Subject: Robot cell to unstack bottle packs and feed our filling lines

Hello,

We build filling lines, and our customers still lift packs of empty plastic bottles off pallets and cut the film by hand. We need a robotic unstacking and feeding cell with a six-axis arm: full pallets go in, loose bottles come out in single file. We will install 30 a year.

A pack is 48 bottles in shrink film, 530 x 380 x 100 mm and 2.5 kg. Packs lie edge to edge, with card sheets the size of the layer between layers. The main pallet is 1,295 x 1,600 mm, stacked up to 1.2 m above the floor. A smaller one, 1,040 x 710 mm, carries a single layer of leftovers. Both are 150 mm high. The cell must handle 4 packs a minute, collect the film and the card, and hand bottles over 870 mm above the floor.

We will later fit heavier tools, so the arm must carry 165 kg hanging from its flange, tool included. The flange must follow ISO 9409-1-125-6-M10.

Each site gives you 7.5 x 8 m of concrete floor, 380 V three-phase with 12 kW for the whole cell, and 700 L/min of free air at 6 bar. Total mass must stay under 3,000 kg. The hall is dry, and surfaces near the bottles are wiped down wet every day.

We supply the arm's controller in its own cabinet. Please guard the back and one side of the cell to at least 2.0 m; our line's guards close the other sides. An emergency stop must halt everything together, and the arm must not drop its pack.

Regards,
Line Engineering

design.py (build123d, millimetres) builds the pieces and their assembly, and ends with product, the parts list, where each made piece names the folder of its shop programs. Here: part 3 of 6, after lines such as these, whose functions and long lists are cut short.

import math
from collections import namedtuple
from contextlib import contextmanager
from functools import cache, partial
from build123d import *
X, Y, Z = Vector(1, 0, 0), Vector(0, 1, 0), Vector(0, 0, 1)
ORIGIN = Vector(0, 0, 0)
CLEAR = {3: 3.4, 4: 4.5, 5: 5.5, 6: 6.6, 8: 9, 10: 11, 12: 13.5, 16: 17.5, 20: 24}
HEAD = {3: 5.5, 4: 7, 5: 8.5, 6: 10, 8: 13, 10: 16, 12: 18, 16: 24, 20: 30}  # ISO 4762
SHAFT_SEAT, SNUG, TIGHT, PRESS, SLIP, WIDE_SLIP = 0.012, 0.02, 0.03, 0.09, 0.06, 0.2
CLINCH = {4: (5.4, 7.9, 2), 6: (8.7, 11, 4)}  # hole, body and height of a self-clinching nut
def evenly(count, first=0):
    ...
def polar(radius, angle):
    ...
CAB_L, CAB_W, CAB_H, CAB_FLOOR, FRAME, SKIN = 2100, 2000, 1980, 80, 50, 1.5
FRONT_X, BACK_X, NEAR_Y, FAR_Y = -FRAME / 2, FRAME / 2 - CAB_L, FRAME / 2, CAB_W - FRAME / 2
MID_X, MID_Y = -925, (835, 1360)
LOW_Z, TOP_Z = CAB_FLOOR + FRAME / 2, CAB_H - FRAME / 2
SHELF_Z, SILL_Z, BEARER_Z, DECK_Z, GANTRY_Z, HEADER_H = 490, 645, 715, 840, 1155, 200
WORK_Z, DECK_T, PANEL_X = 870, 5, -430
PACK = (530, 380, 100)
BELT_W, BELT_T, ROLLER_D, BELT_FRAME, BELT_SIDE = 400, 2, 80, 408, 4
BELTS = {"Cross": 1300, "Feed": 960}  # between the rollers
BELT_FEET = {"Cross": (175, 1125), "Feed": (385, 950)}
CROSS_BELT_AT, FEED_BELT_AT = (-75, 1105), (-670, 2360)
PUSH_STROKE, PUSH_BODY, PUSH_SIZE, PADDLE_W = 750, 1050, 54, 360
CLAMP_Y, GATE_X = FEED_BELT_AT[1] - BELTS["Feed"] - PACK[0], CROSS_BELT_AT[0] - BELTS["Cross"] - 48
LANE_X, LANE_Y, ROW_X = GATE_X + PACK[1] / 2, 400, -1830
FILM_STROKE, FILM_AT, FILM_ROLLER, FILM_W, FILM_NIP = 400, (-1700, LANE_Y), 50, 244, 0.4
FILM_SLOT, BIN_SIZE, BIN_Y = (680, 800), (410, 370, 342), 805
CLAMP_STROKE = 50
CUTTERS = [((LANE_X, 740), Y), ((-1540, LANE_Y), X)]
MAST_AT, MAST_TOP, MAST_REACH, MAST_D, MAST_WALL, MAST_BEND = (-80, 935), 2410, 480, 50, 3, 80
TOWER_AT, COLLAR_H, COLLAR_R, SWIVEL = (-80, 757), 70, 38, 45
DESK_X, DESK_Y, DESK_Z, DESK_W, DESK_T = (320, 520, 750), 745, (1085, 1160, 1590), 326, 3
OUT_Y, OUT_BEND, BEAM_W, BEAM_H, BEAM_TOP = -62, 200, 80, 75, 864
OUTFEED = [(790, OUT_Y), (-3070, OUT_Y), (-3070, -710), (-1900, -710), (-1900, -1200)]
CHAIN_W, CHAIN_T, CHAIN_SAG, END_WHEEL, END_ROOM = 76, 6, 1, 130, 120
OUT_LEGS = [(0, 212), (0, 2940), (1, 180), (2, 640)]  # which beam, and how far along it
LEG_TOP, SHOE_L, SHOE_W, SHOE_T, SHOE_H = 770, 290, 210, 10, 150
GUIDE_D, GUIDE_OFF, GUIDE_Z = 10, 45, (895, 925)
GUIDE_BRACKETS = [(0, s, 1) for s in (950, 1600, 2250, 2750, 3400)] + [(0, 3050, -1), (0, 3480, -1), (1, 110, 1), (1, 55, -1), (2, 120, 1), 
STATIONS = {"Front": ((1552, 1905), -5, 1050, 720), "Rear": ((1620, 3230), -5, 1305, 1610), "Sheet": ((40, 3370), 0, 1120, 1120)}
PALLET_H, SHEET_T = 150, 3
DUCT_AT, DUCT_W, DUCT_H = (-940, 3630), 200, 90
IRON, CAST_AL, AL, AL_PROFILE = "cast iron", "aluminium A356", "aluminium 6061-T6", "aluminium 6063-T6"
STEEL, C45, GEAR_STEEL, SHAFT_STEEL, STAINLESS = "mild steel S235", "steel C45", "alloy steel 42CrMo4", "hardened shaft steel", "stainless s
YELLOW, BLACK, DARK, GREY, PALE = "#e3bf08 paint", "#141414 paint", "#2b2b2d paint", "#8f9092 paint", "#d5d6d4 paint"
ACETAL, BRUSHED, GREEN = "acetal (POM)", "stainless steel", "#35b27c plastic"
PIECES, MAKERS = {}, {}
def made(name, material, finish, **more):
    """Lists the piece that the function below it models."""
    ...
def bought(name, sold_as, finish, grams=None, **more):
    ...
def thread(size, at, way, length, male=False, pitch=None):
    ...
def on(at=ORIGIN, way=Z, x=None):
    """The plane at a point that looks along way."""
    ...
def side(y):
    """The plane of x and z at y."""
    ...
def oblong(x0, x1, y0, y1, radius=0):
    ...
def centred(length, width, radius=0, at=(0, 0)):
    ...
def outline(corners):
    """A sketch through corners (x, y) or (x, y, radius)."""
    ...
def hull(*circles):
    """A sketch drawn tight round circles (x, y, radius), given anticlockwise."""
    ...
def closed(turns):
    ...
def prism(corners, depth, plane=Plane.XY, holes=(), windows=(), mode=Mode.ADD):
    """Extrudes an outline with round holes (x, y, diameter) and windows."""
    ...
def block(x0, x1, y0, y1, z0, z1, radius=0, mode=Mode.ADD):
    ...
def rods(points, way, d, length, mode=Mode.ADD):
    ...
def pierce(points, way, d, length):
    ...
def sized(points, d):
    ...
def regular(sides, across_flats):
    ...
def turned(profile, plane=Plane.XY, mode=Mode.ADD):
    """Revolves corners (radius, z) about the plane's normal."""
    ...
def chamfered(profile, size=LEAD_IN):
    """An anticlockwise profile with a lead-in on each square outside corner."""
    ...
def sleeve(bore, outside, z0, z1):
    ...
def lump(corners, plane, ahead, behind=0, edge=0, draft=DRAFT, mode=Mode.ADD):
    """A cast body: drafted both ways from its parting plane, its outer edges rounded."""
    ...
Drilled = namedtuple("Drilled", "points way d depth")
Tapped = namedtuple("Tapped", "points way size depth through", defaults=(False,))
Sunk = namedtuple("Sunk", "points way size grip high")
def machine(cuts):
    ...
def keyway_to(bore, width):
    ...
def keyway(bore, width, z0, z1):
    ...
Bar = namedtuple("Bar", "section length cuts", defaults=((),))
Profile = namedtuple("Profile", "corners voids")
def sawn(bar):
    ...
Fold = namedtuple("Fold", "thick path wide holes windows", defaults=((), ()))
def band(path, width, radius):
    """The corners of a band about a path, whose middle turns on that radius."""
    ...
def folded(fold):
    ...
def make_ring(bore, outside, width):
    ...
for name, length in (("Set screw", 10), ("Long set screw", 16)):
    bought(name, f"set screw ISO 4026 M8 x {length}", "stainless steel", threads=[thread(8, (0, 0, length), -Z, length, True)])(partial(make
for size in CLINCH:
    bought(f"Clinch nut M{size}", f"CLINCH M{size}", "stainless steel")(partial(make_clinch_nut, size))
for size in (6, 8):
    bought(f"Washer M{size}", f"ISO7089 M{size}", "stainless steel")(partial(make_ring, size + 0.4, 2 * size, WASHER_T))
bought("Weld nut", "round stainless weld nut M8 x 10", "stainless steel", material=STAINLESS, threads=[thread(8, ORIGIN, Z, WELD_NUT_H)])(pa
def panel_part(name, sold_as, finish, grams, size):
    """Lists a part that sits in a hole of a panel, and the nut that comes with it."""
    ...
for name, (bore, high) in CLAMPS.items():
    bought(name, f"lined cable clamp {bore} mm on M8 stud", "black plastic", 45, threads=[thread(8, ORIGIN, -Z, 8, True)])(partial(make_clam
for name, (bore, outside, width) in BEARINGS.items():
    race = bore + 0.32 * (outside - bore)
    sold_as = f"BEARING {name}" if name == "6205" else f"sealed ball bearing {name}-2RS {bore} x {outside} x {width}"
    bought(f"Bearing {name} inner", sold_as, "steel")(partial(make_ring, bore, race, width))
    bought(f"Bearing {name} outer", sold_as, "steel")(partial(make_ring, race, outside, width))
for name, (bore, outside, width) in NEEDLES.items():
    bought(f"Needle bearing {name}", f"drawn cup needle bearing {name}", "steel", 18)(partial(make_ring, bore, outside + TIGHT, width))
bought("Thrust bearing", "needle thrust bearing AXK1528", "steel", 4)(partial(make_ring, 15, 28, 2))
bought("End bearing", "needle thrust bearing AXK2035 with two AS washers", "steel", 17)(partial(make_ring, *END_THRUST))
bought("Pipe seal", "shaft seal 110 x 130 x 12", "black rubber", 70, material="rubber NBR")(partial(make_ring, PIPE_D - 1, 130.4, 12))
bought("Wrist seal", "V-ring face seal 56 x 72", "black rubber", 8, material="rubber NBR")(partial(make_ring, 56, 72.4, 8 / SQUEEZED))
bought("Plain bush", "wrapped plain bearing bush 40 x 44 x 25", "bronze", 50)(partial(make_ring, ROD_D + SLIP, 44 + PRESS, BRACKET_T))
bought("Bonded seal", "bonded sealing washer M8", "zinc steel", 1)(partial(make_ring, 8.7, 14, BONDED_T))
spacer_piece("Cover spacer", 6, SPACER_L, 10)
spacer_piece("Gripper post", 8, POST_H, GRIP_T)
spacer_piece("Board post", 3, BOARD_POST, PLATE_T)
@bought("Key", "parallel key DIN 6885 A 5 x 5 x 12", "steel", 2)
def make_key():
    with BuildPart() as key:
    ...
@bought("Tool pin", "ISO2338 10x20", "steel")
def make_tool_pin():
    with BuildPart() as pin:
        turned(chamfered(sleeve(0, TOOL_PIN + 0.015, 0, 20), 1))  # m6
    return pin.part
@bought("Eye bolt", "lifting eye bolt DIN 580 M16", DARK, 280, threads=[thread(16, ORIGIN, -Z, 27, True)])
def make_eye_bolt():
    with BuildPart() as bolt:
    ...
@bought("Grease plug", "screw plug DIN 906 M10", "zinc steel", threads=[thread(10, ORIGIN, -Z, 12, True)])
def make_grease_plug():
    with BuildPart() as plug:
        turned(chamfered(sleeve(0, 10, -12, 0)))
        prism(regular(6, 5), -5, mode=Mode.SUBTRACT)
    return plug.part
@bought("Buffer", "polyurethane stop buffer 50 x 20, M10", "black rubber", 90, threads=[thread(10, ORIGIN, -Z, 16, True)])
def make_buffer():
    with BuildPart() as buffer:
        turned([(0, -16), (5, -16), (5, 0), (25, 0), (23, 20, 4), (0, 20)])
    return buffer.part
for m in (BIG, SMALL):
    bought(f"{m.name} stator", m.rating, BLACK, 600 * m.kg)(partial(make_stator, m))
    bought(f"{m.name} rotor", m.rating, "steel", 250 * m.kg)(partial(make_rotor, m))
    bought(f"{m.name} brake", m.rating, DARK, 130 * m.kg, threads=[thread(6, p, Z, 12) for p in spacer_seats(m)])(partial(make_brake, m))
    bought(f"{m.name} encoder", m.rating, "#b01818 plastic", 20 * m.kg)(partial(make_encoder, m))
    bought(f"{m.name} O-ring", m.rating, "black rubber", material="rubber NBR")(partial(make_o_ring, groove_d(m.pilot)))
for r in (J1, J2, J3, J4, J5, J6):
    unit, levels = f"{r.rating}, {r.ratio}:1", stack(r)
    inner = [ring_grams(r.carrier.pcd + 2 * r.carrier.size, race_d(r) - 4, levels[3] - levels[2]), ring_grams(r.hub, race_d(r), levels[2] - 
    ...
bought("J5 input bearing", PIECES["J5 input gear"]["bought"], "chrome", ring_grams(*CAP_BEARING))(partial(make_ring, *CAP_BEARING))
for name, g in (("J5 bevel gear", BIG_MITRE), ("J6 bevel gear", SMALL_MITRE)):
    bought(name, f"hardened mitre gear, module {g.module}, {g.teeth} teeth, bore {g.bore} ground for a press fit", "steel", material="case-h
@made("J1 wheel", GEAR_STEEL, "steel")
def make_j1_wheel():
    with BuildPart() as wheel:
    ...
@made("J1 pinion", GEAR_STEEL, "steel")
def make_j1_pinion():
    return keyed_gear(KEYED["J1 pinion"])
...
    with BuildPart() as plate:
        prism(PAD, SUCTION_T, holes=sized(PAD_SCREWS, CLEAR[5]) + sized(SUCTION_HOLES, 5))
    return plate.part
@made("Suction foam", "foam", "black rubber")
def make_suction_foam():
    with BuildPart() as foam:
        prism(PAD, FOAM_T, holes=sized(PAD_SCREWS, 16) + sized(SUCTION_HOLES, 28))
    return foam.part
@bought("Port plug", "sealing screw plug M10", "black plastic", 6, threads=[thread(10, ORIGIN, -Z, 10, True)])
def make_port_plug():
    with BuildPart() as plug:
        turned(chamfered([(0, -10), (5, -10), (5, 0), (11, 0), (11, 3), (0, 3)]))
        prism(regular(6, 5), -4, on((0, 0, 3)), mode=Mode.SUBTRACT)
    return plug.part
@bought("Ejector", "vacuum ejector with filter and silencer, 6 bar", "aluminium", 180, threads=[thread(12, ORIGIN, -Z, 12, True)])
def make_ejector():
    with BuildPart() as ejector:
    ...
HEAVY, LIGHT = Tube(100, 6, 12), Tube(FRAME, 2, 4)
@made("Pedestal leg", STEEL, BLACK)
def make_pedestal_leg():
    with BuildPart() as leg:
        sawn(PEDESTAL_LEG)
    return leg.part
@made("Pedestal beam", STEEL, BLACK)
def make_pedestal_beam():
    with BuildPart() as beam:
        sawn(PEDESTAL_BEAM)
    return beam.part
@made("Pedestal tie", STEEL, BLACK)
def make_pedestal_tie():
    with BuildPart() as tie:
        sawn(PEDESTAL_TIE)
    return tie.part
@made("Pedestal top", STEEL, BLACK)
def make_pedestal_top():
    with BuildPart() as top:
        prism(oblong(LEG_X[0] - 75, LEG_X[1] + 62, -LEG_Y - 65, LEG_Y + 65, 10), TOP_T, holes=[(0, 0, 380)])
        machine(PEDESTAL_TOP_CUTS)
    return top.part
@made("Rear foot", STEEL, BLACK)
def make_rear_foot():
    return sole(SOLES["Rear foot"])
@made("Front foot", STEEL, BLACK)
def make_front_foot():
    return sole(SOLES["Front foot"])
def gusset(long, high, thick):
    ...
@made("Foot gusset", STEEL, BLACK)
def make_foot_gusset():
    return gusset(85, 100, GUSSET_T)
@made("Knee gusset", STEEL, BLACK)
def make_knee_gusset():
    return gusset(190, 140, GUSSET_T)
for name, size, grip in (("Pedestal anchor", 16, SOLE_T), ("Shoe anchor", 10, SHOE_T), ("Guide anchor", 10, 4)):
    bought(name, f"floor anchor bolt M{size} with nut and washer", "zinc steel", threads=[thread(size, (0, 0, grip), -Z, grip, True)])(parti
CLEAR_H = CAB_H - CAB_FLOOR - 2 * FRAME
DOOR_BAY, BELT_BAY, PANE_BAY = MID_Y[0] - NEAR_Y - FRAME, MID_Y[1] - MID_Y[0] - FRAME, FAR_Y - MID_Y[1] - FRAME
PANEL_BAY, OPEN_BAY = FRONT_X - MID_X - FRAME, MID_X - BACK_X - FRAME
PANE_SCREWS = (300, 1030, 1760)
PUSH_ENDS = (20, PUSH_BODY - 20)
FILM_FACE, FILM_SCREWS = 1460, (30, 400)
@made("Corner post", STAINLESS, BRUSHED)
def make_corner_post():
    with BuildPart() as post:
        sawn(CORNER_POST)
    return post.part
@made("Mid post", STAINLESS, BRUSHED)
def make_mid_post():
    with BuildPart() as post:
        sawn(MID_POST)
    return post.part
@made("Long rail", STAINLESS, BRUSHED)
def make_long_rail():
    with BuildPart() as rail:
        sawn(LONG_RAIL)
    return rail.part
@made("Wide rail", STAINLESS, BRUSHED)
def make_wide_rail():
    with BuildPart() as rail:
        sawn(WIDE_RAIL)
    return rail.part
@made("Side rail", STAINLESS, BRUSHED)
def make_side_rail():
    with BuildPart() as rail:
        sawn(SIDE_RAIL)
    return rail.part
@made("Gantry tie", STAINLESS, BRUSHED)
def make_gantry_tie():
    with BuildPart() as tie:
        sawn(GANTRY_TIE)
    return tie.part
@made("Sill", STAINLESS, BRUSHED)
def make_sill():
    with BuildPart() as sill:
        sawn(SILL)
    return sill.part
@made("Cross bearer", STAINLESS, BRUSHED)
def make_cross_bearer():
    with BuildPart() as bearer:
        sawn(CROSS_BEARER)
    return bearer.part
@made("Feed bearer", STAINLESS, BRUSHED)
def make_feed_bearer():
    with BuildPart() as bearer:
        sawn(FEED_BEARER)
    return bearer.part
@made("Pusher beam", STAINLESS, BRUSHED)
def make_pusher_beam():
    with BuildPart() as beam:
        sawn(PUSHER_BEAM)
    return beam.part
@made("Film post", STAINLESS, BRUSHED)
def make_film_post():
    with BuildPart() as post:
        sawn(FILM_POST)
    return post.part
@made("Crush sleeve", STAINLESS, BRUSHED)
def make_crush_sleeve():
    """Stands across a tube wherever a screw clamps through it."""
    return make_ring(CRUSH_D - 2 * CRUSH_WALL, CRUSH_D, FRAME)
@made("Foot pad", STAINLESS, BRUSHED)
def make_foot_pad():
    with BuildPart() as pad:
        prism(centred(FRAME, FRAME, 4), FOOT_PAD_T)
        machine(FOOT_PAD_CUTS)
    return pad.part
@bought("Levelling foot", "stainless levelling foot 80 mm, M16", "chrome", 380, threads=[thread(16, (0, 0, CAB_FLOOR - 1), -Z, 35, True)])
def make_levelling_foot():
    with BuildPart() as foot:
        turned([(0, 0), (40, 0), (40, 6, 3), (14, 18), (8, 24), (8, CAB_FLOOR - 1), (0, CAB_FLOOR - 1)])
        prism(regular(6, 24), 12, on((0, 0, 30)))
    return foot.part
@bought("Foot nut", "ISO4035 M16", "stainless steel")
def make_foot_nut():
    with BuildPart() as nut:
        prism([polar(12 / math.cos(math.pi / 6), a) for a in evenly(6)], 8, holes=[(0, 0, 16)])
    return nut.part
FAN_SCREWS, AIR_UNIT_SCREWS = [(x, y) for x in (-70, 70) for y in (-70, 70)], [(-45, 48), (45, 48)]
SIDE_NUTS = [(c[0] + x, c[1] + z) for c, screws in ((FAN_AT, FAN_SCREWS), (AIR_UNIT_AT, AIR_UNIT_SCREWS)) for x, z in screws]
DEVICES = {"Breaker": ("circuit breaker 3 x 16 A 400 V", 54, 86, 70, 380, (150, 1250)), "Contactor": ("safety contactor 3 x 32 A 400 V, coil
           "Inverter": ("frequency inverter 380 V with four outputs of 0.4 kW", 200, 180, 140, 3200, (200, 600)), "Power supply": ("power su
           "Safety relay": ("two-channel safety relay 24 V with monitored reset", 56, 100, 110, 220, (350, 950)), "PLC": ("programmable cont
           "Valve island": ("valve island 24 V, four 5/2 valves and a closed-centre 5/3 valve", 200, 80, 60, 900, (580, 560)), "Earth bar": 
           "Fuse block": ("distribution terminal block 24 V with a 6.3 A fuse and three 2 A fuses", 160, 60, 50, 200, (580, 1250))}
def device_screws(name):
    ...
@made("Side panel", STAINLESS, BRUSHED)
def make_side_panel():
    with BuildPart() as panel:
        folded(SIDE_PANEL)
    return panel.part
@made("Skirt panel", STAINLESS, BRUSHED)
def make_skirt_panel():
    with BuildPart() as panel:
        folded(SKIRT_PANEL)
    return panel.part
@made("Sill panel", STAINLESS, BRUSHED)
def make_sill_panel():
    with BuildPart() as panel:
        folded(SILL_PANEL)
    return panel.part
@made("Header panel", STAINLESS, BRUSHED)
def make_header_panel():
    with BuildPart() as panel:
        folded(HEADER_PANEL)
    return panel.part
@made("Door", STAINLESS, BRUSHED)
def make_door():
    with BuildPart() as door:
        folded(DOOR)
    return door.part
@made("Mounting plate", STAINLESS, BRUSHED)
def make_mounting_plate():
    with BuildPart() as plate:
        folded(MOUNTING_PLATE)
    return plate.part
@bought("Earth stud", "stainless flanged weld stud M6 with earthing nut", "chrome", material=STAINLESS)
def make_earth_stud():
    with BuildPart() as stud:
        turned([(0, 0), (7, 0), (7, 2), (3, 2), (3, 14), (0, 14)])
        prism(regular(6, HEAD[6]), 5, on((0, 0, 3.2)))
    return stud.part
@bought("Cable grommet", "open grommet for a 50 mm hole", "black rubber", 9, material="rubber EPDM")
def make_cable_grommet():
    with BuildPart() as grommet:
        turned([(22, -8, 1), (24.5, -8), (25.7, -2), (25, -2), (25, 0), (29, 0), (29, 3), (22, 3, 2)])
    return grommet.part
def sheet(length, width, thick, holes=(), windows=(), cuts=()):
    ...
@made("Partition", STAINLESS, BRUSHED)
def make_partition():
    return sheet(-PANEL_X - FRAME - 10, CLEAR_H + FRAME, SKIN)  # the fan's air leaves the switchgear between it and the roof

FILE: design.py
@made("Front roof", STAINLESS, BRUSHED)
def make_front_roof():
    return sheet(CAB_L / 2, CAB_W, 2, [(CAB_L / 2 + MAST_AT[0], MAST_AT[1], 44), (CAB_L / 2 + TOWER_AT[0], TOWER_AT[1], 22.4)])


@made("Rear roof", STAINLESS, BRUSHED)
def make_rear_roof():
    return sheet(CAB_L / 2, CAB_W, 2)


@made("Sign", "acrylic", "#1590dc plastic")
def make_sign():
    return sheet(DOOR_BAY - 50, 130, 3)


PANE_HOLES = [(x, z - LOW_Z - FRAME / 2 - 3) for x in (17, PANE_BAY - 23) for z in PANE_SCREWS]


@made("Guard pane", "acrylic", "clear")
def make_guard_pane():
    return sheet(PANE_BAY - 6, CLEAR_H - 6, 5, sized(PANE_HOLES, 8))


PANE_TAB_T = 6
PANE_TAB_CUTS = [Tapped([(20, 20, PANE_TAB_T)], Z, 6, PANE_TAB_T, True)]


@made("Pane tab", STAINLESS, BRUSHED)
def make_pane_tab():
    return sheet(40, 40, PANE_TAB_T, cuts=PANE_TAB_CUTS)


HINGE, HINGE_UP, LOCK_REACH = "stainless weld-on butt hinge 60 x 60", 6, FRAME + 0.3


def hinge_leaf(hand, knuckles):
    prism(oblong(*sorted((7 * hand, 30 * hand)), -30, 30, 3), 4, holes=[(19 * hand, y, 6) for y in (-18, 18)])
    for y in knuckles:
        block(*sorted((2 * hand, 12 * hand)), y, y + 19, 1, 4)
    rods([(0, y, HINGE_UP) for y in knuckles], Y, 11, 19)


@bought("Door hinge", HINGE, "chrome", 65, material=STAINLESS)
def make_door_hinge():
    with BuildPart() as leaf:
        hinge_leaf(1, (-28.5, 9.7))
        rods([(0, -10, HINGE_UP)], Y, 5, 20)
    return leaf.part


@bought("Door hinge leaf", HINGE, "chrome", 50, material=STAINLESS)
def make_door_hinge_leaf():
    with BuildPart() as leaf:
        hinge_leaf(-1, (-9.5,))
        pierce([(0, -10, HINGE_UP)], Y, 5.1, 20)
    return leaf.part


@made("Door stop", STAINLESS, BRUSHED)
def make_door_stop():
    return sheet(20, 80, 4)


@panel_part("Door lock", "quarter-turn cabinet lock with adjustable cam", "black plastic", 40, 22)
def make_door_lock():
    with BuildPart() as lock:
        turned([(5.05, -20), (11, -20), (11, 0), (18, 0), (16, 6), (8, 6), (8, -1), (5.05, -1)])
    return lock.part


@bought("Lock spindle", PIECES["Door lock"]["bought"], "chrome", 35)
def make_lock_spindle():
    with BuildPart() as spindle:
        turned([(0, -LOCK_REACH), (7, -LOCK_REACH), (7, -20.1), (5, -20.1), (5, -1), (7.8, -1), (7.8, 1), (0, 1)])
        prism(centred(7, 7), 6)
        prism(centred(8, 8), -4, on((0, 0, -LOCK_REACH)))
    return spindle.part


@bought("Lock cam", PIECES["Door lock"]["bought"], "zinc steel", 40)
def make_lock_cam():
    with BuildPart() as cam:
        prism(oblong(-58, 11, -10, 10, 8), -4, windows=[centred(8, 8)])
    return cam.part


@panel_part("Isolator", "lockable main switch 3 x 32 A 400 V", "#e8b81c plastic", 160, 22)
def make_isolator():
    with BuildPart() as switch:
        prism(centred(88, 88, 8), 14)
        rods([ORIGIN], -Z, 22, 45)
    return switch.part


@bought("Isolator knob", PIECES["Isolator"]["bought"], "#b51c1c plastic", 40)
def make_isolator_knob():
    with BuildPart() as knob:
        turned([(0, 0), (36, 0), (34, 14, 3), (0, 14)])
        lump(centred(16, 68, 6), Plane.XY, 34, edge=3)
    return knob.part


def make_gland(size, bore):
    with BuildPart() as gland:
        prism(regular(6, size + 6), 18, holes=[(0, 0, bore)])
        turned([(bore / 2, -14), (size / 2, -14), (size / 2, 0), (size / 2 + 2, 0), (size / 2 + 2, 28, 4), (bore / 2, 28)])
    return gland.part


for name, size, bore in (("Mains gland", 22, 16), ("Lead gland", 12, 5.2)):
    panel_part(name, f"cable gland M{size}", "black plastic", size, size)(partial(make_gland, size, bore))


@bought("Filter fan", "filter fan 24 V 6 W", "#c9cacb plastic", 520)
def make_filter_fan():
    with BuildPart() as fan:
        prism(centred(156, 156, 6), 8, holes=sized(FAN_SCREWS, CLEAR[4]))
        prism(centred(120, 120, 6), -50)
        with GridLocations(0, 13, 1, 9), Locations((0, 0, 8)):
            Box(118, 6, 10, mode=Mode.SUBTRACT)
    return fan.part


@bought("Air unit", "air service unit G1/2: shut-off valve, filter regulator with gauge, branch port, soft-start dump valve 24 V", "#9aa0a8 paint", 1500)
def make_air_unit():
    with BuildPart() as unit:
        prism(oblong(-60, 60, -20, 58, 4), 3, holes=sized(AIR_UNIT_SCREWS, CLEAR[4]))
        for x in (-72, 0, 72):
            prism(centred(66, 64, 8, (x, 0)), 70)
        rods([(-125, 0, 38)], X, 30, 250)
        for x, drop in ((0, 135), (72, 120)):
            turned([(0, 0), (23, 0), (22, drop, 12), (0, drop)], on((x, 0, 38), -Y))
        rods([(x, 0, 38) for x in (-72, 0)], Y, 36, 72)
        rods([(0, 0, 70)], Z, 42, 16)
    return unit.part


def make_device(name):
    _, width, height, depth, *_ = DEVICES[name]
    with BuildPart() as device:
        prism(centred(width + 28, 20, 3), 3, holes=sized(device_screws(name), CLEAR[4]))
        prism(centred(width, height), 0.7 * depth)
        prism(centred(width, height - 36), depth)
    return device.part


for name, (sold_as, *_, grams, _) in DEVICES.items():
    bought(name, sold_as, "#b9bcbf plastic", grams)(partial(make_device, name))

UNIT_SCREWS = [(x, y) for x in (-95, 95) for y in (-120, 120)]
SHELF_L = 420
FLOOR_SHELF_HOLES, BLOWER_SHELF_HOLES = [[(SHELF_L / 2 + x, middle + y) for x, y in UNIT_SCREWS] for middle in (PANE_BAY / 2 + FRAME + 130, 200)]


@made("Floor shelf", STAINLESS, BRUSHED)
def make_floor_shelf():
    return sheet(SHELF_L, PANE_BAY + 2 * FRAME - 10, 4, sized(FLOOR_SHELF_HOLES, CLEAR[8]))


@made("Blower shelf", STAINLESS, BRUSHED)
def make_blower_shelf():
    return sheet(SHELF_L, DOOR_BAY + 2 * FRAME - 10, 4, sized(BLOWER_SHELF_HOLES, CLEAR[8]))


@bought("Ioniser unit", "ionising air blower 24 V 40 W on its stand", "#b4b2ac paint", 9000)
def make_ioniser_unit():
    with BuildPart() as unit:
        prism(centred(220, 270, 6), 4, holes=sized(UNIT_SCREWS, CLEAR[8]))
        lump(centred(300, 200, 14), on((0, 0, 4)), 310, edge=8, draft=0.5)
        with Locations(on((150, 0, 240), X).location), GridLocations(0, 14, 1, 6):
            Box(130, 7, 12, mode=Mode.SUBTRACT)
        rods([(140, y, z) for y in (-60, 0, 60) for z in (110, 155)], X, 28, 36)
    return unit.part


@bought("Blower motor", "side channel blower 380 V 0.4 kW", "#3558a0 paint", 7000)
def make_blower_motor():
    with BuildPart() as motor:
        prism(centred(220, 270, 10), 4, holes=sized(UNIT_SCREWS, CLEAR[8]))
        prism([polar(r, a + da) for a in evenly(20) for r, da in ((72, -3), (86, -2), (86, 2), (72, 3))], 120)
    return motor.part


@bought("Blower head", PIECES["Blower motor"]["bought"], BLACK, 4000)
def make_blower_head():
    with BuildPart() as head:
        turned([(0, 0), (105, 0, 30), (105, 90, 30), (0, 90)])
        rods([(0, -60, 45)], -X, 70, 210)
    return head.part


# ---------------------------------------------------------------- rollers: a shell that turns on its axle, along z
LEAD_OFF = 14  # a motor's lead leaves its end flange beside the screw


def make_roller_shell(d, journal, length):
    bore = journal / 2 + 0.05
    with BuildPart() as shell:
        turned([(bore, 2), (d / 2, 2), (d / 2, length - 2), (bore, length - 2), (bore, length - 16), (d / 2 - 3, length - 16), (d / 2 - 3, 16), (bore, 16)])
    return shell.part


def make_roller_axle(core, journal, length):
    with BuildPart() as axle:
        rods([ORIGIN], Z, journal, length)
        rods([(0, 0, 16.1)], Z, core, length - 32.2)
        for z, way in ((0, Z), (length, -Z)):
            pierce([(0, 0, z)], way, 8, 16)
    return axle.part


for name, sold_as, d, length, core, grams in (("Drum motor", "geared drum motor 380 V 120 W", ROLLER_D, BELT_FRAME, 70, 6500), ("Belt roller", "conveyor roller with ball bearings", ROLLER_D, BELT_FRAME, 24, 2400),
                                              ("Film motor roller", "rubber-coated geared motor roller 24 V 30 W", FILM_ROLLER, FILM_W, 42, 1600), ("Film roller", "rubber-coated roller with ball bearings", FILM_ROLLER, FILM_W, 24, 1000),
                                              ("Chain idler", "chain idler wheel with ball bearings", END_WHEEL, BEAM_W, 24, 450)):
    journal = 40 if "motor" in name else 20
    bought(f"{name} shell", sold_as, "black plastic" if d == FILM_ROLLER else "stainless steel", 0.5 * grams if core < 30 else 0.35 * grams,
           **({"material": "rubber NBR"} if d == FILM_ROLLER else {}))(partial(make_roller_shell, d, journal, length))
    bought(f"{name} axle", sold_as, "steel", 0.5 * grams if core < 30 else 0.65 * grams, threads=[thread(8, ORIGIN, Z, 16), thread(8, (0, 0, length), -Z, 16)])(partial(make_roller_axle, core, journal, length))

# ---------------------------------------------------------------- belts: y up from the bearers, z from the first roller to the second
BELT_UNDER = BEARER_Z + FRAME / 2
ROLLER_UP = WORK_Z - BELT_T - ROLLER_D / 2 - BELT_UNDER
BED_UP, BELT_GUIDE_SCREWS, BELT_GUIDE_L = WORK_Z - BELT_T - BELT_UNDER, (60, 300), 390


def belt_side(kind):
    """Its holes are the same from both ends, so that one piece serves left and right. The rollers sit in slots."""
    def both(places):
        return sorted({z for p in places for z in (30 + p, 30 + BELTS[kind] - p)})
    t = BELT_SIDE / 2
    return Fold(BELT_SIDE, [(t, BED_UP), (t, t), (-40, t)], BELTS[kind] + 60,
                [*[(t, ROLLER_UP - LEAD_OFF, z, CLEAR[8]) for z in both([0])], *[(-24, t, z, CLEAR[8]) for z in both(BELT_FEET[kind])], *[(t, BED_UP - 14, z, CLINCH[6][0]) for z in both(BELT_GUIDE_SCREWS)]],
                [(t, ROLLER_UP, z, CLEAR[8], CLEAR[8] + TAKE_UP) for z in both([-TAKE_UP / 4])])


TAKE_UP, TAKE_UP_OUT, TAKE_UP_T = 16, 6, 8
TAKE_UP_LUG_CUTS = [Tapped([(TAKE_UP_OUT, 10, TAKE_UP_T)], Z, 6, TAKE_UP_T, True)]


@made("Take-up lug", STAINLESS, BRUSHED)
def make_take_up_lug():
    """Its screw pushes the idler's axle screw along the slot, to tension and track the belt."""
    return sheet(14, 20, TAKE_UP_T, cuts=TAKE_UP_LUG_CUTS)


@made("Cross belt side", STAINLESS, BRUSHED)
def make_cross_belt_side():
    with BuildPart() as piece:
        folded(belt_side("Cross"))
    return piece.part


@made("Feed belt side", STAINLESS, BRUSHED)
def make_feed_belt_side():
    with BuildPart() as piece:
        folded(belt_side("Feed"))
    return piece.part


@made("Cross belt bed", STAINLESS, BRUSHED)
def make_cross_belt_bed():
    return sheet(BELTS["Cross"] - 100, BELT_FRAME, 3)


@made("Feed belt bed", STAINLESS, BRUSHED)
def make_feed_belt_bed():
    return sheet(BELTS["Feed"] - 100, BELT_FRAME, 3)


@made("Belt guide", ACETAL, GREEN)
def make_belt_guide():
    return sheet(BELT_GUIDE_L, 85, 10, [(z + 40, 12, 7.5) for z in BELT_GUIDE_SCREWS])


def make_belt(length):
    with BuildPart() as belt:
        prism(hull(*[(x, 0, ROLLER_D / 2 + BELT_T) for x in (0, length)]), BELT_W, windows=[hull(*[(x, 0, ROLLER_D / 2) for x in (0, length)])])
    return belt.part


for kind, length in BELTS.items():
    bought(f"{kind} belt", f"polyurethane conveyor belt {BELT_W} wide, closed by a pin fastener", "white plastic", material="TPU")(partial(make_belt, length))

STOP_GATE = Fold(4, [(-48, 2), (-2, 2), (-2, 220)], PADDLE_W)


@made("Stop gate", STAINLESS, BRUSHED)
def make_stop_gate():
    with BuildPart() as gate:
        folded(STOP_GATE)
    return gate.part


# ---------------------------------------------------------------- deck and cutters
DECK_CORNER = (BACK_X + FRAME / 2 + 2, OUT_Y + BEAM_W / 2 + 1)

@made("Deck", STAINLESS, BRUSHED)
def make_deck():
    slots = [centred(6 + 60 * way.X, 6 + 60 * way.Y, 2.5, (x - DECK_CORNER[0], y - DECK_CORNER[1])) for (x, y), way in CUTTERS]
    drop = centred(PACK[1] - 10, FILM_SLOT[1] - FILM_SLOT[0], 20, (ROW_X - DECK_CORNER[0], sum(FILM_SLOT) / 2 - DECK_CORNER[1]))
    return sheet(OPEN_BAY - 4, CROSS_BELT_AT[1] - BELT_FRAME / 2 - BELT_SIDE - 1 - DECK_CORNER[1], DECK_T, windows=[*slots, drop])


DECK_FENCE = Fold(2, [(-22, 1), (-1, 1), (-1, 60)], FILM_SLOT[0])
FILM_BIN = Fold(SKIN, [(s * (BIN_SIZE[0] - SKIN) / 2, y) for s, y in ((-1, BIN_SIZE[2]), (-1, SKIN / 2), (1, SKIN / 2), (1, BIN_SIZE[2]))], BIN_SIZE[1])
STRAINER_AT = (-70, 165)


@made("Deck fence", STAINLESS, BRUSHED)
def make_deck_fence():
    with BuildPart() as fence:
        folded(DECK_FENCE)
    return fence.part


@made("Film bin", STAINLESS, BRUSHED)
def make_film_bin():
    with BuildPart() as piece:
        folded(FILM_BIN)
    return piece.part


def bin_wall(holes):
    with BuildPart() as wall:
        prism(oblong(-BIN_SIZE[0] / 2, BIN_SIZE[0] / 2, 0, BIN_SIZE[2], 4), SKIN, holes=holes)
    return wall.part


@made("Bin back", STAINLESS, BRUSHED)
def make_bin_back():
    return bin_wall([])


@made("Bin front", STAINLESS, BRUSHED)
def make_bin_front():
    return bin_wall([(*STRAINER_AT, 40.5)])


@panel_part("Suction strainer", "bulkhead hose tail 40 mm with strainer", "black plastic", 60, 40)
def make_suction_strainer():
    with BuildPart() as strainer:
        turned([(0, -90), (20, -90), (20, 0), (27, 0), (27, 5), (20, 5), (20, 25), (17, 25), (17, -87), (0, -87)])
        block(-18, 18, -1, 1, 15, 25)
        for way in (X, Y):
            pierce([way * -20 - Z * z for z in range(26, 85, 13)], way, 10, 40)
    return strainer.part


BLADE_HOLDER = Fold(4, [(-42, -2), (-2, -2), (-2, -46)], 60)
BLADE_SCREWS = [(0, -32, z) for z in (15, 45)]
BLADE_HOLDER_CUTS = [Tapped(BLADE_SCREWS, X, 4, 4, True)]


@made("Blade holder", STAINLESS, BRUSHED)
def make_blade_holder():
    with BuildPart() as holder:
        folded(BLADE_HOLDER)
        machine(BLADE_HOLDER_CUTS)
    return holder.part


@bought("Film blade", "hardened stainless slitting blade", "chrome", material="stainless steel 420")
def make_film_blade():
    with BuildPart() as blade:
        prism([(0, -42), (1.5, -42), (1.5, 3), (0, DECK_T + 3)], 50, on((0, 0, 5)))
        prism([(5, -50), (55, -50), (55, 3), (30, DECK_T + 4), (5, 3)], 4, on((3, 0, 0), -X, Z), mode=Mode.INTERSECT)
        pierce(BLADE_SCREWS, X, CLEAR[4], 2)
    return blade.part


# ---------------------------------------------------------------- pushers: z along the stroke, the beam above y = 0
RODLESS, CARRIAGE_UNDER, CARRIAGE_Z = f"rodless pneumatic cylinder, bore 32, stroke {PUSH_STROKE}, with throttles and position transmitter", -70, 150
CARRIAGE_SCREWS = [(0, CARRIAGE_UNDER, CARRIAGE_Z + z) for z in (-50, 50)]


@bought("Pusher cylinder", RODLESS, "aluminium", 4200, threads=[thread(8, (0, 0, z), -Y, 14) for z in PUSH_ENDS])
def make_pusher_cylinder():
    with BuildPart() as barrel:
        prism(oblong(-PUSH_SIZE / 2, PUSH_SIZE / 2, -PUSH_SIZE, -1, 5), PUSH_BODY)
        for z in PUSH_ENDS:
            block(-30, 30, -62, 0, z - 20, z + 20, 3)
        pierce([(0, 0, z) for z in PUSH_ENDS], -Y, 8, 14)
    return barrel.part


@bought("Pusher carriage", RODLESS, "black plastic", 700, threads=[thread(8, p, Y, 13) for p in CARRIAGE_SCREWS])
def make_pusher_carriage():
    with BuildPart() as carriage:
        half = PUSH_SIZE / 2 + 0.1
        prism([(-36, CARRIAGE_UNDER), (36, CARRIAGE_UNDER), (36, -30), (half, -30), (half, -PUSH_SIZE - 0.1), (-half, -PUSH_SIZE - 0.1), (-half, -30), (-36, -30)], 220, on((0, 0, CARRIAGE_Z - 110)))
        pierce(CARRIAGE_SCREWS, Y, 8, 13)
    return carriage.part


PUSH_Z, PADDLE_FRONT, FACE_T = GANTRY_Z - 1.5 * FRAME, 360, 12
PADDLE_LOW = WORK_Z + 8 - PUSH_Z
FACE_SCREWS = [(PADDLE_W / 2 + x, 25) for x in (-40, 40)]
PADDLE_NUTS = [(PADDLE_FRONT - 4, PADDLE_LOW + y, z) for z, y in FACE_SCREWS]
PADDLE = Fold(4, [(80, CARRIAGE_UNDER - 2), (PADDLE_FRONT - 2, CARRIAGE_UNDER - 2), (PADDLE_FRONT - 2, PADDLE_LOW)], PADDLE_W,
              [*[(z, y - 2, PADDLE_W / 2, CLEAR[8]) for _, y, z in CARRIAGE_SCREWS], *[(x + 2, y, z, CLINCH[6][0]) for x, y, z in PADDLE_NUTS]])
PUSHER_FACE_CUTS = [Sunk([(*p, 5) for p in FACE_SCREWS], Z, 6, 5, 7)]


@made("Paddle", STAINLESS, BRUSHED)
def make_paddle():
    with BuildPart() as paddle:
        folded(PADDLE)
    return paddle.part


@made("Pusher face", ACETAL, "white plastic")
def make_pusher_face():
    return sheet(PADDLE_W, 80, FACE_T, cuts=PUSHER_FACE_CUTS)


# Guided cylinders: the body behind z = 0, its mounting face on y = -GUIDED_HALF.
GUIDED_HALF, YOKE_T, YOKE_SCREWS = 32, 12, [(-40, 0, 12), (40, 0, 12)]
GUIDED = {"Clamp": (CLAMP_STROKE, [(x, -GUIDED_HALF, -45) for x in (-22, 22)]), "Film": (FILM_STROKE, [(0, -GUIDED_HALF, -z) for z in FILM_SCREWS])}


def make_guided_body(stroke, feet):
    with BuildPart() as body:
        block(-60, 60, -GUIDED_HALF, GUIDED_HALF, -stroke - 55, 0, 5)
        pierce([(x, 0, 0) for x in (-42, 0, 42)], -Z, 16.1, stroke + 50)
        pierce([(0, 0, -25)], -Z, 32.1, stroke + 15)
        pierce(feet, Y, 8, 13)
    return body.part


def make_guided_rod(stroke):
    with BuildPart() as rod:
        block(-58, 58, -22, 22, 0, YOKE_T, 4)
        rods([(x, 0, 0) for x in (-42, 0, 42)], -Z, 16, stroke + 40)
        rods([(0, 0, -stroke - 25)], -Z, 32, 15)
        pierce(YOKE_SCREWS, -Z, 6, 11)
    return rod.part


for name, (stroke, feet) in GUIDED.items():
    sold_as = f"guided pneumatic cylinder, bore 32, stroke {stroke}, with rod lock and position sensor"
    bought(f"{name} cylinder", sold_as, "aluminium", 900 + 9 * stroke, threads=[thread(8, p, Y, 13) for p in feet])(partial(make_guided_body, stroke, feet))
    bought(f"{name} cylinder rod", sold_as, "chrome", 400 + 4 * stroke, threads=[thread(6, p, -Z, 11) for p in YOKE_SCREWS])(partial(make_guided_rod, stroke))

CLAMP_SEAT = Fold(4, [(-90, -2), (-2, -2), (-2, -45)], 120, [(CLAMP_Y - CLAMP_STROKE - YOKE_T - FACE_T + z - MID_Y[0] + FRAME / 2, -2, 60 + x, CLEAR[8]) for x, _, z in GUIDED["Clamp"][1]])
FILM_DROP, FORK_W = 58, 110
FILM_FORK = Fold(4, [(-FILM_W / 2 - 2, 76), (-FILM_W / 2 - 2, 2), (FILM_W / 2 + 2, 2), (FILM_W / 2 + 2, 76)], FORK_W,
                 [*[(x, 2, FORK_W / 2, CLEAR[6]) for x, _, _ in YOKE_SCREWS], *[(s * (FILM_W / 2 + 2), y, (FORK_W + k * (FILM_ROLLER - FILM_NIP)) / 2, CLEAR[8]) for s in (1, -1) for k in (1, -1) for y in (FILM_DROP, FILM_DROP - LEAD_OFF)]])


@made("Clamp seat", STAINLESS, BRUSHED)
def make_clamp_seat():
    with BuildPart() as seat:
        folded(CLAMP_SEAT)
    return seat.part


@made("Film fork", STAINLESS, BRUSHED)
def make_film_fork():
    with BuildPart() as fork:
        folded(FILM_FORK)
    return fork.part


# ---------------------------------------------------------------- operator's panel and signal tower
ROOF_Z = CAB_H + 2
MAST_PATH = [(0, 0), (0, MAST_TOP - ROOF_Z), (MAST_REACH, MAST_TOP - ROOF_Z), (MAST_REACH, DESK_Z[2] - ROOF_Z)]
COLLAR_OUTSIDE = [(55, 0), (55, 8), (COLLAR_R, 8), (COLLAR_R, COLLAR_H)]
MAST_COLLAR = chamfered([(MAST_D / 2 + 0.2, 0), *COLLAR_OUTSIDE, (MAST_D / 2 + 0.2, COLLAR_H)])
BUSH_R, BUSH_L, LUG = 27.5, 20, 12
SWIVEL_COLLAR = chamfered([(BUSH_R, 0), *COLLAR_OUTSIDE, (BUSH_R, COLLAR_H), (BUSH_R, COLLAR_H - BUSH_L), (MAST_D / 2 + 0.5, COLLAR_H - BUSH_L), (MAST_D / 2 + 0.5, BUSH_L), (BUSH_R, BUSH_L)])
SWIVEL_COLLAR_CUTS = [Tapped([(-COLLAR_R, 0, COLLAR_H / 2)], -X, 8, COLLAR_R - MAST_D / 2, True)]
bought("Mast bush", "wrapped plain bearing bush 50 x 55 x 20", "bronze", 60)(partial(make_ring, MAST_D + 0.2, 2 * BUSH_R + PRESS, BUSH_L))


@made("Mast collar", STAINLESS, "chrome")
def make_mast_collar():
    with BuildPart() as collar:
        turned(MAST_COLLAR)
    return collar.part


@made("Swivel collar", STAINLESS, "chrome")
def make_swivel_collar():
    with BuildPart() as collar:
        turned(SWIVEL_COLLAR)
        machine(SWIVEL_COLLAR_CUTS)
    return collar.part


@made("Swivel lug", STAINLESS, BRUSHED)
def make_swivel_lug():
    with BuildPart() as lug:
        prism(oblong(0, LUG, -LUG / 2, LUG / 2), LUG)
    return lug.part


@made("Screen mast", STAINLESS, "chrome")
def make_screen_mast():
    with BuildPart() as mast:
        with BuildLine(Plane.XZ):
            FilletPolyline(*MAST_PATH, radius=MAST_BEND)
        with BuildSketch():
            Circle(MAST_D / 2)
            Circle(MAST_D / 2 - MAST_WALL, mode=Mode.SUBTRACT)
        sweep()
    return mast.part


SCREEN_AT, BUTTON_Y, BUTTON_Z, STOP_Z = (DESK_W - 140, 1375), 27, (1415, 1360, 1305), 1475
SCREEN_SCREWS = [(x, y) for x in (-120, 120) for y in (-174, 174)]
DESK_REAR, DESK_FACE, DESK_LIP, DESK_TOP, DESK_UNDER = DESK_X[0] + DESK_T / 2, DESK_X[1] - DESK_T / 2, DESK_X[2] - DESK_T / 2, DESK_Z[2] - DESK_T / 2, DESK_Z[0] + DESK_T / 2
DESK_BACK_SCREWS = [[(DESK_REAR, z, y) for y in (40, DESK_W - 40)] for z in (DESK_Z[2] - 20, DESK_Z[0] + 20)]
SCREEN_NUTS = [(DESK_FACE, SCREEN_AT[1] + y, SCREEN_AT[0] + x) for x, y in SCREEN_SCREWS]
DESK_SHELL = Fold(DESK_T, [(DESK_REAR, DESK_Z[2] - 30), (DESK_REAR, DESK_TOP), (DESK_FACE, DESK_TOP), (DESK_FACE, DESK_Z[1]), (DESK_LIP, DESK_Z[0] + 26), (DESK_LIP, DESK_Z[0])], DESK_W,
                  [(MAST_AT[0] + MAST_REACH, DESK_TOP, DESK_Y + DESK_W - MAST_AT[1], 44), *[(DESK_FACE, z, BUTTON_Y, 22.4) for z in (*BUTTON_Z, STOP_Z)],
                   *sized(DESK_BACK_SCREWS[0] + SCREEN_NUTS, CLINCH[4][0])], [(DESK_FACE, SCREEN_AT[1], SCREEN_AT[0], 334, 226)])
DESK_FLOOR = Fold(DESK_T, [(DESK_REAR, DESK_Z[0] + 30), (DESK_REAR, DESK_UNDER), (DESK_X[2] - DESK_T, DESK_UNDER)], DESK_W, sized(DESK_BACK_SCREWS[1], CLINCH[4][0]))


@made("Desk shell", STAINLESS, BRUSHED)
def make_desk_shell():
    with BuildPart() as shell:
        folded(DESK_SHELL)
    return shell.part


@made("Desk floor", STAINLESS, BRUSHED)
def make_desk_floor():
    with BuildPart() as floor:
        folded(DESK_FLOOR)
    return floor.part


@made("Desk cheek", STAINLESS, BRUSHED)
def make_desk_cheek():
    (x0, x1, x2), (z0, z1, z2) = DESK_X, DESK_Z
    with BuildPart() as cheek:
        prism([(x0, z0, 5), (x2, z0), (x2, z0 + 27, 5), (x1, z1 + 1, 3), (x1, z2, 5), (x0, z2, 5)], DESK_T)
    return cheek.part


@made("Desk back", STAINLESS, BRUSHED)
def make_desk_back():
    return sheet(DESK_W, DESK_Z[2] - DESK_Z[0], SKIN, [(y, z - DESK_Z[0], CLEAR[4]) for row in DESK_BACK_SCREWS for _, z, y in row])


@bought("Touch screen", "15 inch touch panel 24 V 20 W with Ethernet", "#4a4846 plastic", 3000)
def make_touch_screen():
    with BuildPart() as screen:
        prism(centred(252, 360, 5), 6, holes=sized(SCREEN_SCREWS, CLEAR[4]))
        prism(centred(222, 330, 3), -45)
        block(-110, 110, -164, 164, 4, 6, mode=Mode.SUBTRACT)
    return screen.part


@bought("Keyboard", "sealed wireless keyboard", "black plastic", 500)
def make_keyboard():
    with BuildPart() as keyboard:
        prism(centred(130, 290, 6), 9)
        with Locations((0, 0, 9)), GridLocations(22, 22, 5, 12):
            Box(18, 18, 5)
    return keyboard.part


@panel_part("Push button", "push button 22 mm 24 V", "black plastic", 30, 22)
def make_push_button():
    with BuildPart() as button:
        turned([(0, -42), (11, -42), (11, 0), (15, 0), (14, 10), (11, 10), (11, 14, 2), (0, 14)])
    return button.part


@panel_part("Stop button", "emergency stop button 22 mm, two break contacts", "#c01c1c plastic", 50, 22)
def make_stop_button():
    with BuildPart() as button:
        turned([(0, -42), (11, -42), (11, 0), (15, 0), (14, 22), (20, 22), (20, 36, 7), (0, 38)])
    return button.part


TOWER_POLE, LAMP_H, LAMP_D = 165, 56, 60


@panel_part("Tower foot", "LED signal tower 24 V 6 W, three lamps on a pole", "black plastic", 180, 22)
def make_tower_foot():
    with BuildPart() as foot:
        turned([(0, -14), (11, -14), (11, 0), (22, 0), (22, 5), (10, 8), (10, 115), (LAMP_D / 2, 128, 6), (LAMP_D / 2, TOWER_POLE), (0, TOWER_POLE)])
    return foot.part


@bought("Tower cap", PIECES["Tower foot"]["bought"], "black plastic", 20)
def make_tower_cap():
    with BuildPart() as cap:
        turned([(0, 0), (LAMP_D / 2, 0), (LAMP_D / 2, 16, 8), (0, 18)])
    return cap.part


LAMPS = {"Green lamp": "#22b04a plastic", "Amber lamp": "#f0a010 plastic", "Red lamp": "#d81818 plastic"}
for name, colour in LAMPS.items():
    bought(name, PIECES["Tower foot"]["bought"], colour, 70)(partial(make_ring, 0, LAMP_D, LAMP_H))


# ================================================================ slotted profiles and their shoe
def slotted(width, depth, along_width, along_depth, deep):
    """The outline of a profile with 8 mm slots at these places of its sides."""
    corners = []
    for turn, (long, off, slots) in enumerate(((width, depth, along_width), (depth, width, along_depth)) * 2):
        edge = [(2 - long / 2, 0), *[(s + x, y) for s in slots for x, y in ((-4, 0), (-4, 3), (-7, 3), (-7, deep), (7, deep), (7, 3), (4, 3), (4, 0))], (long / 2 - 2, 0)]
        corners += [tuple(round(v, 6) for v in Vector(x, y - off / 2).rotate(Axis.Z, 90 * turn))[:2] for x, y in edge]
    return corners


POST_PROFILE = Profile(slotted(80, 80, (-20, 20), (-20, 20), 8), [centred(58, 58)])
RAIL_PROFILE = Profile(slotted(50, 50, (0,), (0,), 10), [centred(13, 13, at=(x, y)) for x in (-16, 16) for y in (-16, 16)] + [regular(8, 6)])
FLAT_PROFILE = Profile(slotted(80, 30, (-20, 20), (), 8), [centred(20, 22), *[centred(7, 22, at=(x, 0)) for x in (-33.5, 33.5)]])
BEAM_PROFILE = Profile(slotted(BEAM_W, BEAM_H, (), (-22, 22), 6), [centred(BEAM_W - 18, BEAM_H - 8)])
SHOE_HOLES, SHOE_SCREWS = [(x, y) for x in (-125, 125) for y in (-85, 85)], [(0, (z - HEAD[8] / 2) * math.tan(math.radians(1)) - 52, z) for z in (95, 130)]
# The socket has draft: screws from both sides pull against each other, and set the post plumb.
SHOE_CUTS = [Drilled([(*p, SHOE_T) for p in SHOE_HOLES], Z, 12, SHOE_T), *[Drilled([(x, s * y, z) for x, y, z in SHOE_SCREWS], -Y * s, CLEAR[8], 10) for s in (1, -1)]]
SHOE_TAPS = [Tapped([(0, 40 * s, z - SHOE_T) for _, _, z in SHOE_SCREWS], Y * s, 8, 11, True) for s in (1, -1)]

@cache
def shoe_casting():
    with BuildPart() as shoe:
        lump(centred(SHOE_L, SHOE_W, 16), Plane.XY, SHOE_T, edge=3)
        lump(centred(104, 104, 10), Plane.XY, SHOE_H, edge=3, draft=1)
        for turn, reach in zip(evenly(4), (SHOE_L / 2 - 10, SHOE_W / 2 - 8) * 2):
            for y in (-32, 32):
                loft([Rot(0, 0, turn) * (on((0, 0, z)) * outline(oblong(44, x, y - w, y + w))) for z, x, w in ((SHOE_T - 2, reach, 6), (100, 48, 4))])
        lump(centred(85.4, 85.4, 3.5), on((0, 0, SHOE_H)), 0, SHOE_H - SHOE_T, draft=1, mode=Mode.SUBTRACT)
    return shoe.part


@made("Floor shoe", IRON, PALE)
def make_floor_shoe():
    with BuildPart() as shoe:
        add(shoe_casting())
        machine(SHOE_CUTS)
    return shoe.part


# ================================================================ outfeed conveyor: a beam's z runs with the bottles, x to their left
def beam_line(k):
    """Where a straight beam starts, its direction and its length."""
    a, b = Vector(OUTFEED[k]), Vector(OUTFEED[k + 1])
    before, after = END_ROOM if k == 0 else OUT_BEND, END_ROOM if k == 3 else OUT_BEND
    way = (b - a).normalized()
    return a + way * before + Z * (BEAM_TOP - BEAM_H / 2), way, (b - a).length - before - after


END_SCREWS, TONGUE_SCREW, STRAP_SCREWS, GREEN_SCREWS = (20, 50), 20, [(-20, 0), (20, 0), (0, -80), (0, -130)], (350, 950, 1550)


def beam_bar(k):
    length, cuts = beam_line(k)[2], []
    for hand in (1, -1):
        places = [s + x for beam, s in OUT_LEGS if beam == k for x, _ in STRAP_SCREWS[:2]] + [s for beam, s, h in GUIDE_BRACKETS if (beam, h) == (k, hand)]
        places += END_SCREWS if k == 0 else [TONGUE_SCREW] * (hand > 0)
        places += [length - s for s in (END_SCREWS if k == 3 else [TONGUE_SCREW] * (hand > 0))]
        places += GREEN_SCREWS if (k, hand) == (0, -1) else ()
        cuts.append(Tapped([(hand * BEAM_W / 2, 0, s) for s in sorted(places)], X * hand, 8, 9, True))
    return Bar(BEAM_PROFILE, length, cuts)


BEAM_MID = BEAM_TOP - BEAM_H / 2
OUTFEED_LEG = Bar(POST_PROFILE, LEG_TOP - SHOE_T, [*SHOE_TAPS, *[Tapped([(0, 40 * s, BEAM_MID + z - SHOE_T) for _, z in STRAP_SCREWS[2:]], Y * s, 8, 11, True) for s in (1, -1)]])


@made("Long beam", AL_PROFILE, "aluminium")
def make_long_beam():
    with BuildPart() as beam:
        sawn(beam_bar(0))
    return beam.part


@made("Short beam", AL_PROFILE, "aluminium")
def make_short_beam():
    with BuildPart() as beam:
        sawn(beam_bar(1))
    return beam.part


@made("Return beam", AL_PROFILE, "aluminium")
def make_return_beam():
    with BuildPart() as beam:
        sawn(beam_bar(2))
    return beam.part


@made("Drive beam", AL_PROFILE, "aluminium")
def make_drive_beam():
    with BuildPart() as beam:
        sawn(beam_bar(3))
    return beam.part


@made("Outfeed leg", AL_PROFILE, "aluminium")
def make_outfeed_leg():
    with BuildPart() as leg:
        sawn(OUTFEED_LEG)
    return leg.part


@made("Leg strap", AL, "aluminium")
def make_leg_strap():
    with BuildPart() as strap:
        prism(oblong(-36, 36, -150, 20, 5), 5, holes=sized(STRAP_SCREWS, CLEAR[8]))
    return strap.part


WHEEL_DROP = BEAM_H / 2 - END_WHEEL / 2
GEARMOTOR_SCREWS = [(-END_ROOM + x, WHEEL_DROP + y) for x in (-30, 30) for y in (-30, 30)]


def end_plate(holes):
    with BuildPart() as plate:
        prism(hull((-END_ROOM, WHEEL_DROP, END_WHEEL / 2 - 1), (64, -31, 5), (64, 31, 5)), 5, holes=[*[(s, 0, CLEAR[8]) for s in END_SCREWS], *holes])
    return plate.part


@made("Idler plate", AL, "aluminium")
def make_idler_plate():
    return end_plate([(-END_ROOM, WHEEL_DROP, CLEAR[8])])


@made("Drive plate", AL, "aluminium")
def make_drive_plate():
    return end_plate([(-END_ROOM, WHEEL_DROP, 28), *sized(GEARMOTOR_SCREWS, CLEAR[8])])


WHEEL_SHAFT, WHEEL_KEY, WHEEL_W = 20, 6, 50
CHAIN_WHEEL = chamfered(sleeve(WHEEL_SHAFT - PRESS, END_WHEEL, 0, WHEEL_W))
# Sixteen pockets take the knuckles of a chain of 25.4 mm pitch, and a set screw bears on the key
CHAIN_WHEEL_CUTS = [Drilled([(*polar(END_WHEEL / 2 - 1, a), WHEEL_W) for a in evenly(16, 11.25)], Z, 10, WHEEL_W),
                    Drilled([(END_WHEEL / 2, 0, WHEEL_W / 2)], X, CLEAR[8], 30), Tapped([(END_WHEEL / 2 - 30, 0, WHEEL_W / 2)], X, 8, 26, True)]


@made("Chain wheel", ACETAL, "black plastic")
def make_chain_wheel():
    with BuildPart() as wheel:
        turned(CHAIN_WHEEL)
        keyway(WHEEL_SHAFT, WHEEL_KEY, 0, WHEEL_W)
        machine(CHAIN_WHEEL_CUTS)
    return wheel.part


@bought("Outfeed gearmotor", "motor with worm gearbox 380 V 0.25 kW, 50 rpm, 30 N m", "#3558a0 paint", 8000, threads=[thread(8, (x, y, 0), -Z, 14) for x in (-30, 30) for y in (-30, 30)])
def make_outfeed_gearmotor():
    with BuildPart() as gearmotor:
        prism(centred(100, 100, 12), -80)
        turned([(0, 40), (36, 40), (36, 85), (58, 95), (58, 270, 12), (0, 270)], on((0, 0, -42), -Y))
        pierce([ORIGIN], -Z, WHEEL_SHAFT + SLIP, 60)
        pierce([(x, y, 0) for x in (-30, 30) for y in (-30, 30)], -Z, 8, 14)
    return gearmotor.part


@bought("Outfeed gearmotor shaft", PIECES["Outfeed gearmotor"]["bought"], "steel", 320)
def make_outfeed_gearmotor_shaft():
    with BuildPart() as shaft:
        turned(chamfered(sleeve(0, WHEEL_SHAFT, -59.9, 72)))
        block(0, keyway_to(WHEEL_SHAFT, WHEEL_KEY) - 0.3, -WHEEL_KEY / 2, WHEEL_KEY / 2, 22, 68)
    return shaft.part


@bought("Wheel bend", f"90 degree wheel bend for {BEAM_W} mm chain conveyor, radius {OUT_BEND}", "#4a4a4c paint", 2900)
def make_wheel_bend():
    """The chain comes in along y at x = OUT_BEND and leaves along -x."""
    with BuildPart() as bend:
        turned(sleeve(2 * OUT_BEND - BEAM_W, 2 * OUT_BEND + BEAM_W, -BEAM_H / 2, BEAM_H / 2), on(x=-X))
        block(0, 2 * OUT_BEND, 0, 2 * OUT_BEND, -BEAM_H, BEAM_H, mode=Mode.INTERSECT)
        turned(chamfered(sleeve(0, OUT_BEND - 10, -24, 24), 4))
        rods([ORIGIN], (X + Y).normalized(), 40, OUT_BEND)
        block(OUT_BEND - 30.8, OUT_BEND + 30.8, -40, 0, -33.3, 33.3)
        block(-40, 0, OUT_BEND - 30.8, OUT_BEND + 30.8, -33.3, 33.3)
    return bend.part


@bought("Outfeed chain", f"side-flexing acetal conveyor chain {CHAIN_W} wide", "white plastic", material=ACETAL)
def make_outfeed_chain():
    def loop(out):
        wheel = [Vector(-END_ROOM, WHEEL_DROP) + polar(END_WHEEL / 2 + out, a) for a in (90, 190, 296)]
        return closed([[Vector(0, BEAM_H / 2 + out)], wheel, *[[Vector(x, -BEAM_H / 2 - CHAIN_SAG - out)] for x in (-4, 0)]])
    first, last = beam_line(0), beam_line(3)
    ends = [(first[0], first[1]), (last[0] + last[1] * last[2], -last[1])]
    track = band([tuple(ends[0][0])[:2], *OUTFEED[1:-1], tuple(ends[1][0])[:2]], CHAIN_W, OUT_BEND)
    with BuildPart() as turn:
        prism(loop(CHAIN_T), CHAIN_W, on((0, 0, -CHAIN_W / 2)), windows=[loop(0)],
              holes=[(-END_ROOM + x, WHEEL_DROP + y, 6) for x, y in (polar(END_WHEEL / 2 + CHAIN_T, a) for a in range(100, 280, 20))])
    with BuildPart() as chain:
        for z in (BEAM_TOP, BEAM_TOP - BEAM_H - CHAIN_SAG - CHAIN_T):
            prism(track, CHAIN_T, on((0, 0, z)))
        for start, way in ends:
            add(on(start, way.cross(Z), way) * turn.part)
    return chain.part


@made("Outfeed guide", ACETAL, GREEN)
def make_outfeed_guide():
    with BuildPart() as guide:
        prism([(-220, 48, 3), (265, 48, 5), (265, -14, 3), (1615, -14, 3), (1615, 48, 5), (1750, 48, 3), (1750, 112, 3), (-220, 112, 3)], 10, holes=[(s, 0, CLEAR[8]) for s in GREEN_SCREWS])
    return guide.part


def guide_path(hand):
    """The corners of a guide rail to the left (1) or right (-1) of the chain, each with its bend's radius."""
    edges = band([({1: 0, -1: -2200}[hand], OUT_Y), *OUTFEED[1:]], 2 * GUIDE_OFF, OUT_BEND)
    return edges[:len(OUTFEED)] if hand < 0 else edges[:len(OUTFEED) - 1:-1]


def guide_rail(hand):
    path = guide_path(hand)
    with BuildPart() as rail:
        with BuildLine():
            FilletPolyline(*[p[:2] for p in path], radius=[p[2] for p in path[1:-1]])
        with BuildSketch(on(path[0][:2], -X)):
            Circle(GUIDE_D / 2)
        sweep()
    return rail.part


@made("Left guide rail", STAINLESS, "chrome")
def make_left_guide_rail():
    return guide_rail(1)


@made("Right guide rail", STAINLESS, "chrome")
def make_right_guide_rail():
    return guide_rail(-1)


@bought("Rail clip", "guide rail bracket with double clip and star knob", "#a8a8a6 plastic", 110)
def make_rail_clip():
    """On the beam's side at z = 0, y up."""
    with BuildPart() as bracket:
        prism(oblong(-14, 14, -16, 122, 4), 8, holes=[(0, 0, CLEAR[8])])
        block(-10, 10, 14, 122, 0, 30, 3)
        block(-12, 12, 58, 112, -9, 4)
        for z in GUIDE_Z:
            prism(hull(*[(z - BEAM_MID, y, GUIDE_D / 2) for y in (GUIDE_OFF - BEAM_W / 2, -20)]), 40, on((-20, 0, 0), X), mode=Mode.SUBTRACT)
    return bracket.part


@bought("Rail clip knob", PIECES["Rail clip"]["bought"], "black plastic", 18)
def make_rail_clip_knob():
    with BuildPart() as knob:
        rods([ORIGIN], Z, 14, 14)
        prism([(*p, 8) for p in regular(6, 38)], 12, on((0, 0, 14)))
    return knob.part


# ================================================================ floor stations: a guide's inner face is x = 0, y is up
SENSOR_AT = (70, 90)


def guide_spots(length, shares=(0.4, 0.85)):
    return [round(length * share) for share in shares]


def pallet_guide(length):
    return Fold(4, [(-56, 2), (-2, 2), (-2, 142), (-24, 168)], length, [*[(-36, 2, z, 12) for z in guide_spots(length)], (-2, *SENSOR_AT, 22.4)])


SHORT_GUIDE, MIDDLE_GUIDE, LONG_GUIDE = pallet_guide(700), pallet_guide(1060), pallet_guide(1270)


@made("Short guide", STEEL, GREY)
def make_short_guide():
    with BuildPart() as guide:
        folded(SHORT_GUIDE)
    return guide.part


@made("Middle guide", STEEL, GREY)
def make_middle_guide():
    with BuildPart() as guide:
        folded(MIDDLE_GUIDE)
    return guide.part


@made("Long guide", STEEL, GREY)
def make_long_guide():
    with BuildPart() as guide:
        folded(LONG_GUIDE)
    return guide.part


@made("Guide rib", STEEL, GREY)
def make_guide_rib():
    return gusset(48, 115, 6)


SHEET_POST = Bar(LIGHT, 800)


@made("Sheet post", STEEL, GREY)
def make_sheet_post():
    with BuildPart() as post:
        sawn(SHEET_POST)
    return post.part

@panel_part("Pallet sensor", "capacitive proximity sensor 24 V", "chrome", 70, 22)
def make_pallet_sensor():
    with BuildPart() as sensor:
        turned(chamfered([(0, -36), (11, -36), (11, 0), (15, 0), (15, 2), (0, 2)]))
    return sensor.part


def duct(length, windows=()):
    half = DUCT_W / 2
    return Fold(4, [(-half - 45, 2), (-half, 2), (-half, DUCT_H), (half, DUCT_H), (half, 0)], length, [(-half - 27, 2, z, 12) for z in guide_spots(length, (0.2, 0.8))], windows)


LONG_DUCT, SHORT_DUCT = duct(DUCT_AT[1] + DUCT_W / 2 - CAB_W - 10, [(DUCT_W / 2, 40, DUCT_W / 2, 44, 140)]), duct(740)


@made("Long duct", STEEL, GREY)
def make_long_duct():
    with BuildPart() as duct:
        folded(LONG_DUCT)
    return duct.part


@made("Short duct", STEEL, GREY)
def make_short_duct():
    with BuildPart() as duct:
        folded(SHORT_DUCT)
    return duct.part


def make_pallet(length, width):
    with BuildPart() as pallet:
        block(0, length, 0, width, PALLET_H - 18, PALLET_H)
        for y in (0, width / 2 - 35, width - 70):
            block(0, length, y, y + 70, 0, 18)
            for x in (0, length / 2 - 45, length - 90):
                block(x, x + 90, y, y + 70, 18, PALLET_H - 18)
    return pallet.part


for name, (*_, length, width) in STATIONS.items():
    bought(f"{name} pallet", "plywood pallet", "#e6e0cb paint", material="plywood", prop=True)(partial(make_pallet, length - 10, width - 10))


@bought("Bottle pack", "48 empty bottles in shrink film", "#ccd2d6 plastic", 2500, prop=True)
def make_bottle_pack():
    pitch = PACK[1] / 6
    with BuildPart() as bottle:
        turned([(0, 0), (pitch / 2 - 8, 0), (pitch / 2 - 1, 7), (pitch / 2 - 1, PACK[2] - 20), (15, PACK[2]), (0, PACK[2])], on(x=X + Y))
    with BuildPart() as pack:
        lump(centred(PACK[1] - 14, PACK[0] - 14, 20), on((0, 0, 3)), PACK[2] - 7, edge=12, draft=0.5)
        with GridLocations(pitch, PACK[0] / 8, 6, 8):
            add(bottle.part)
    return pack.part


SHEET_L, SHEET_W = 2 * PACK[1] + PACK[0] + 30, 3 * PACK[0] + 10
CARD = "#c4ad89 paint"


@bought("Separator sheet", "cardboard separator sheet", CARD, material="card", prop=True)
def make_separator_sheet():
    with BuildPart() as card:
        prism(oblong(0, SHEET_L, 0, SHEET_W, 70), SHEET_T)
    return card.part


@bought("Folded sheet", "cardboard separator sheet with a flap", CARD, material="card", prop=True)
def make_folded_sheet():
    with BuildPart() as card:
        prism(band([(0, SHEET_T / 2), (SHEET_L, SHEET_T / 2), (SHEET_L + 12, -190)], SHEET_T, 8), -SHEET_W, side(0))
    return card.part
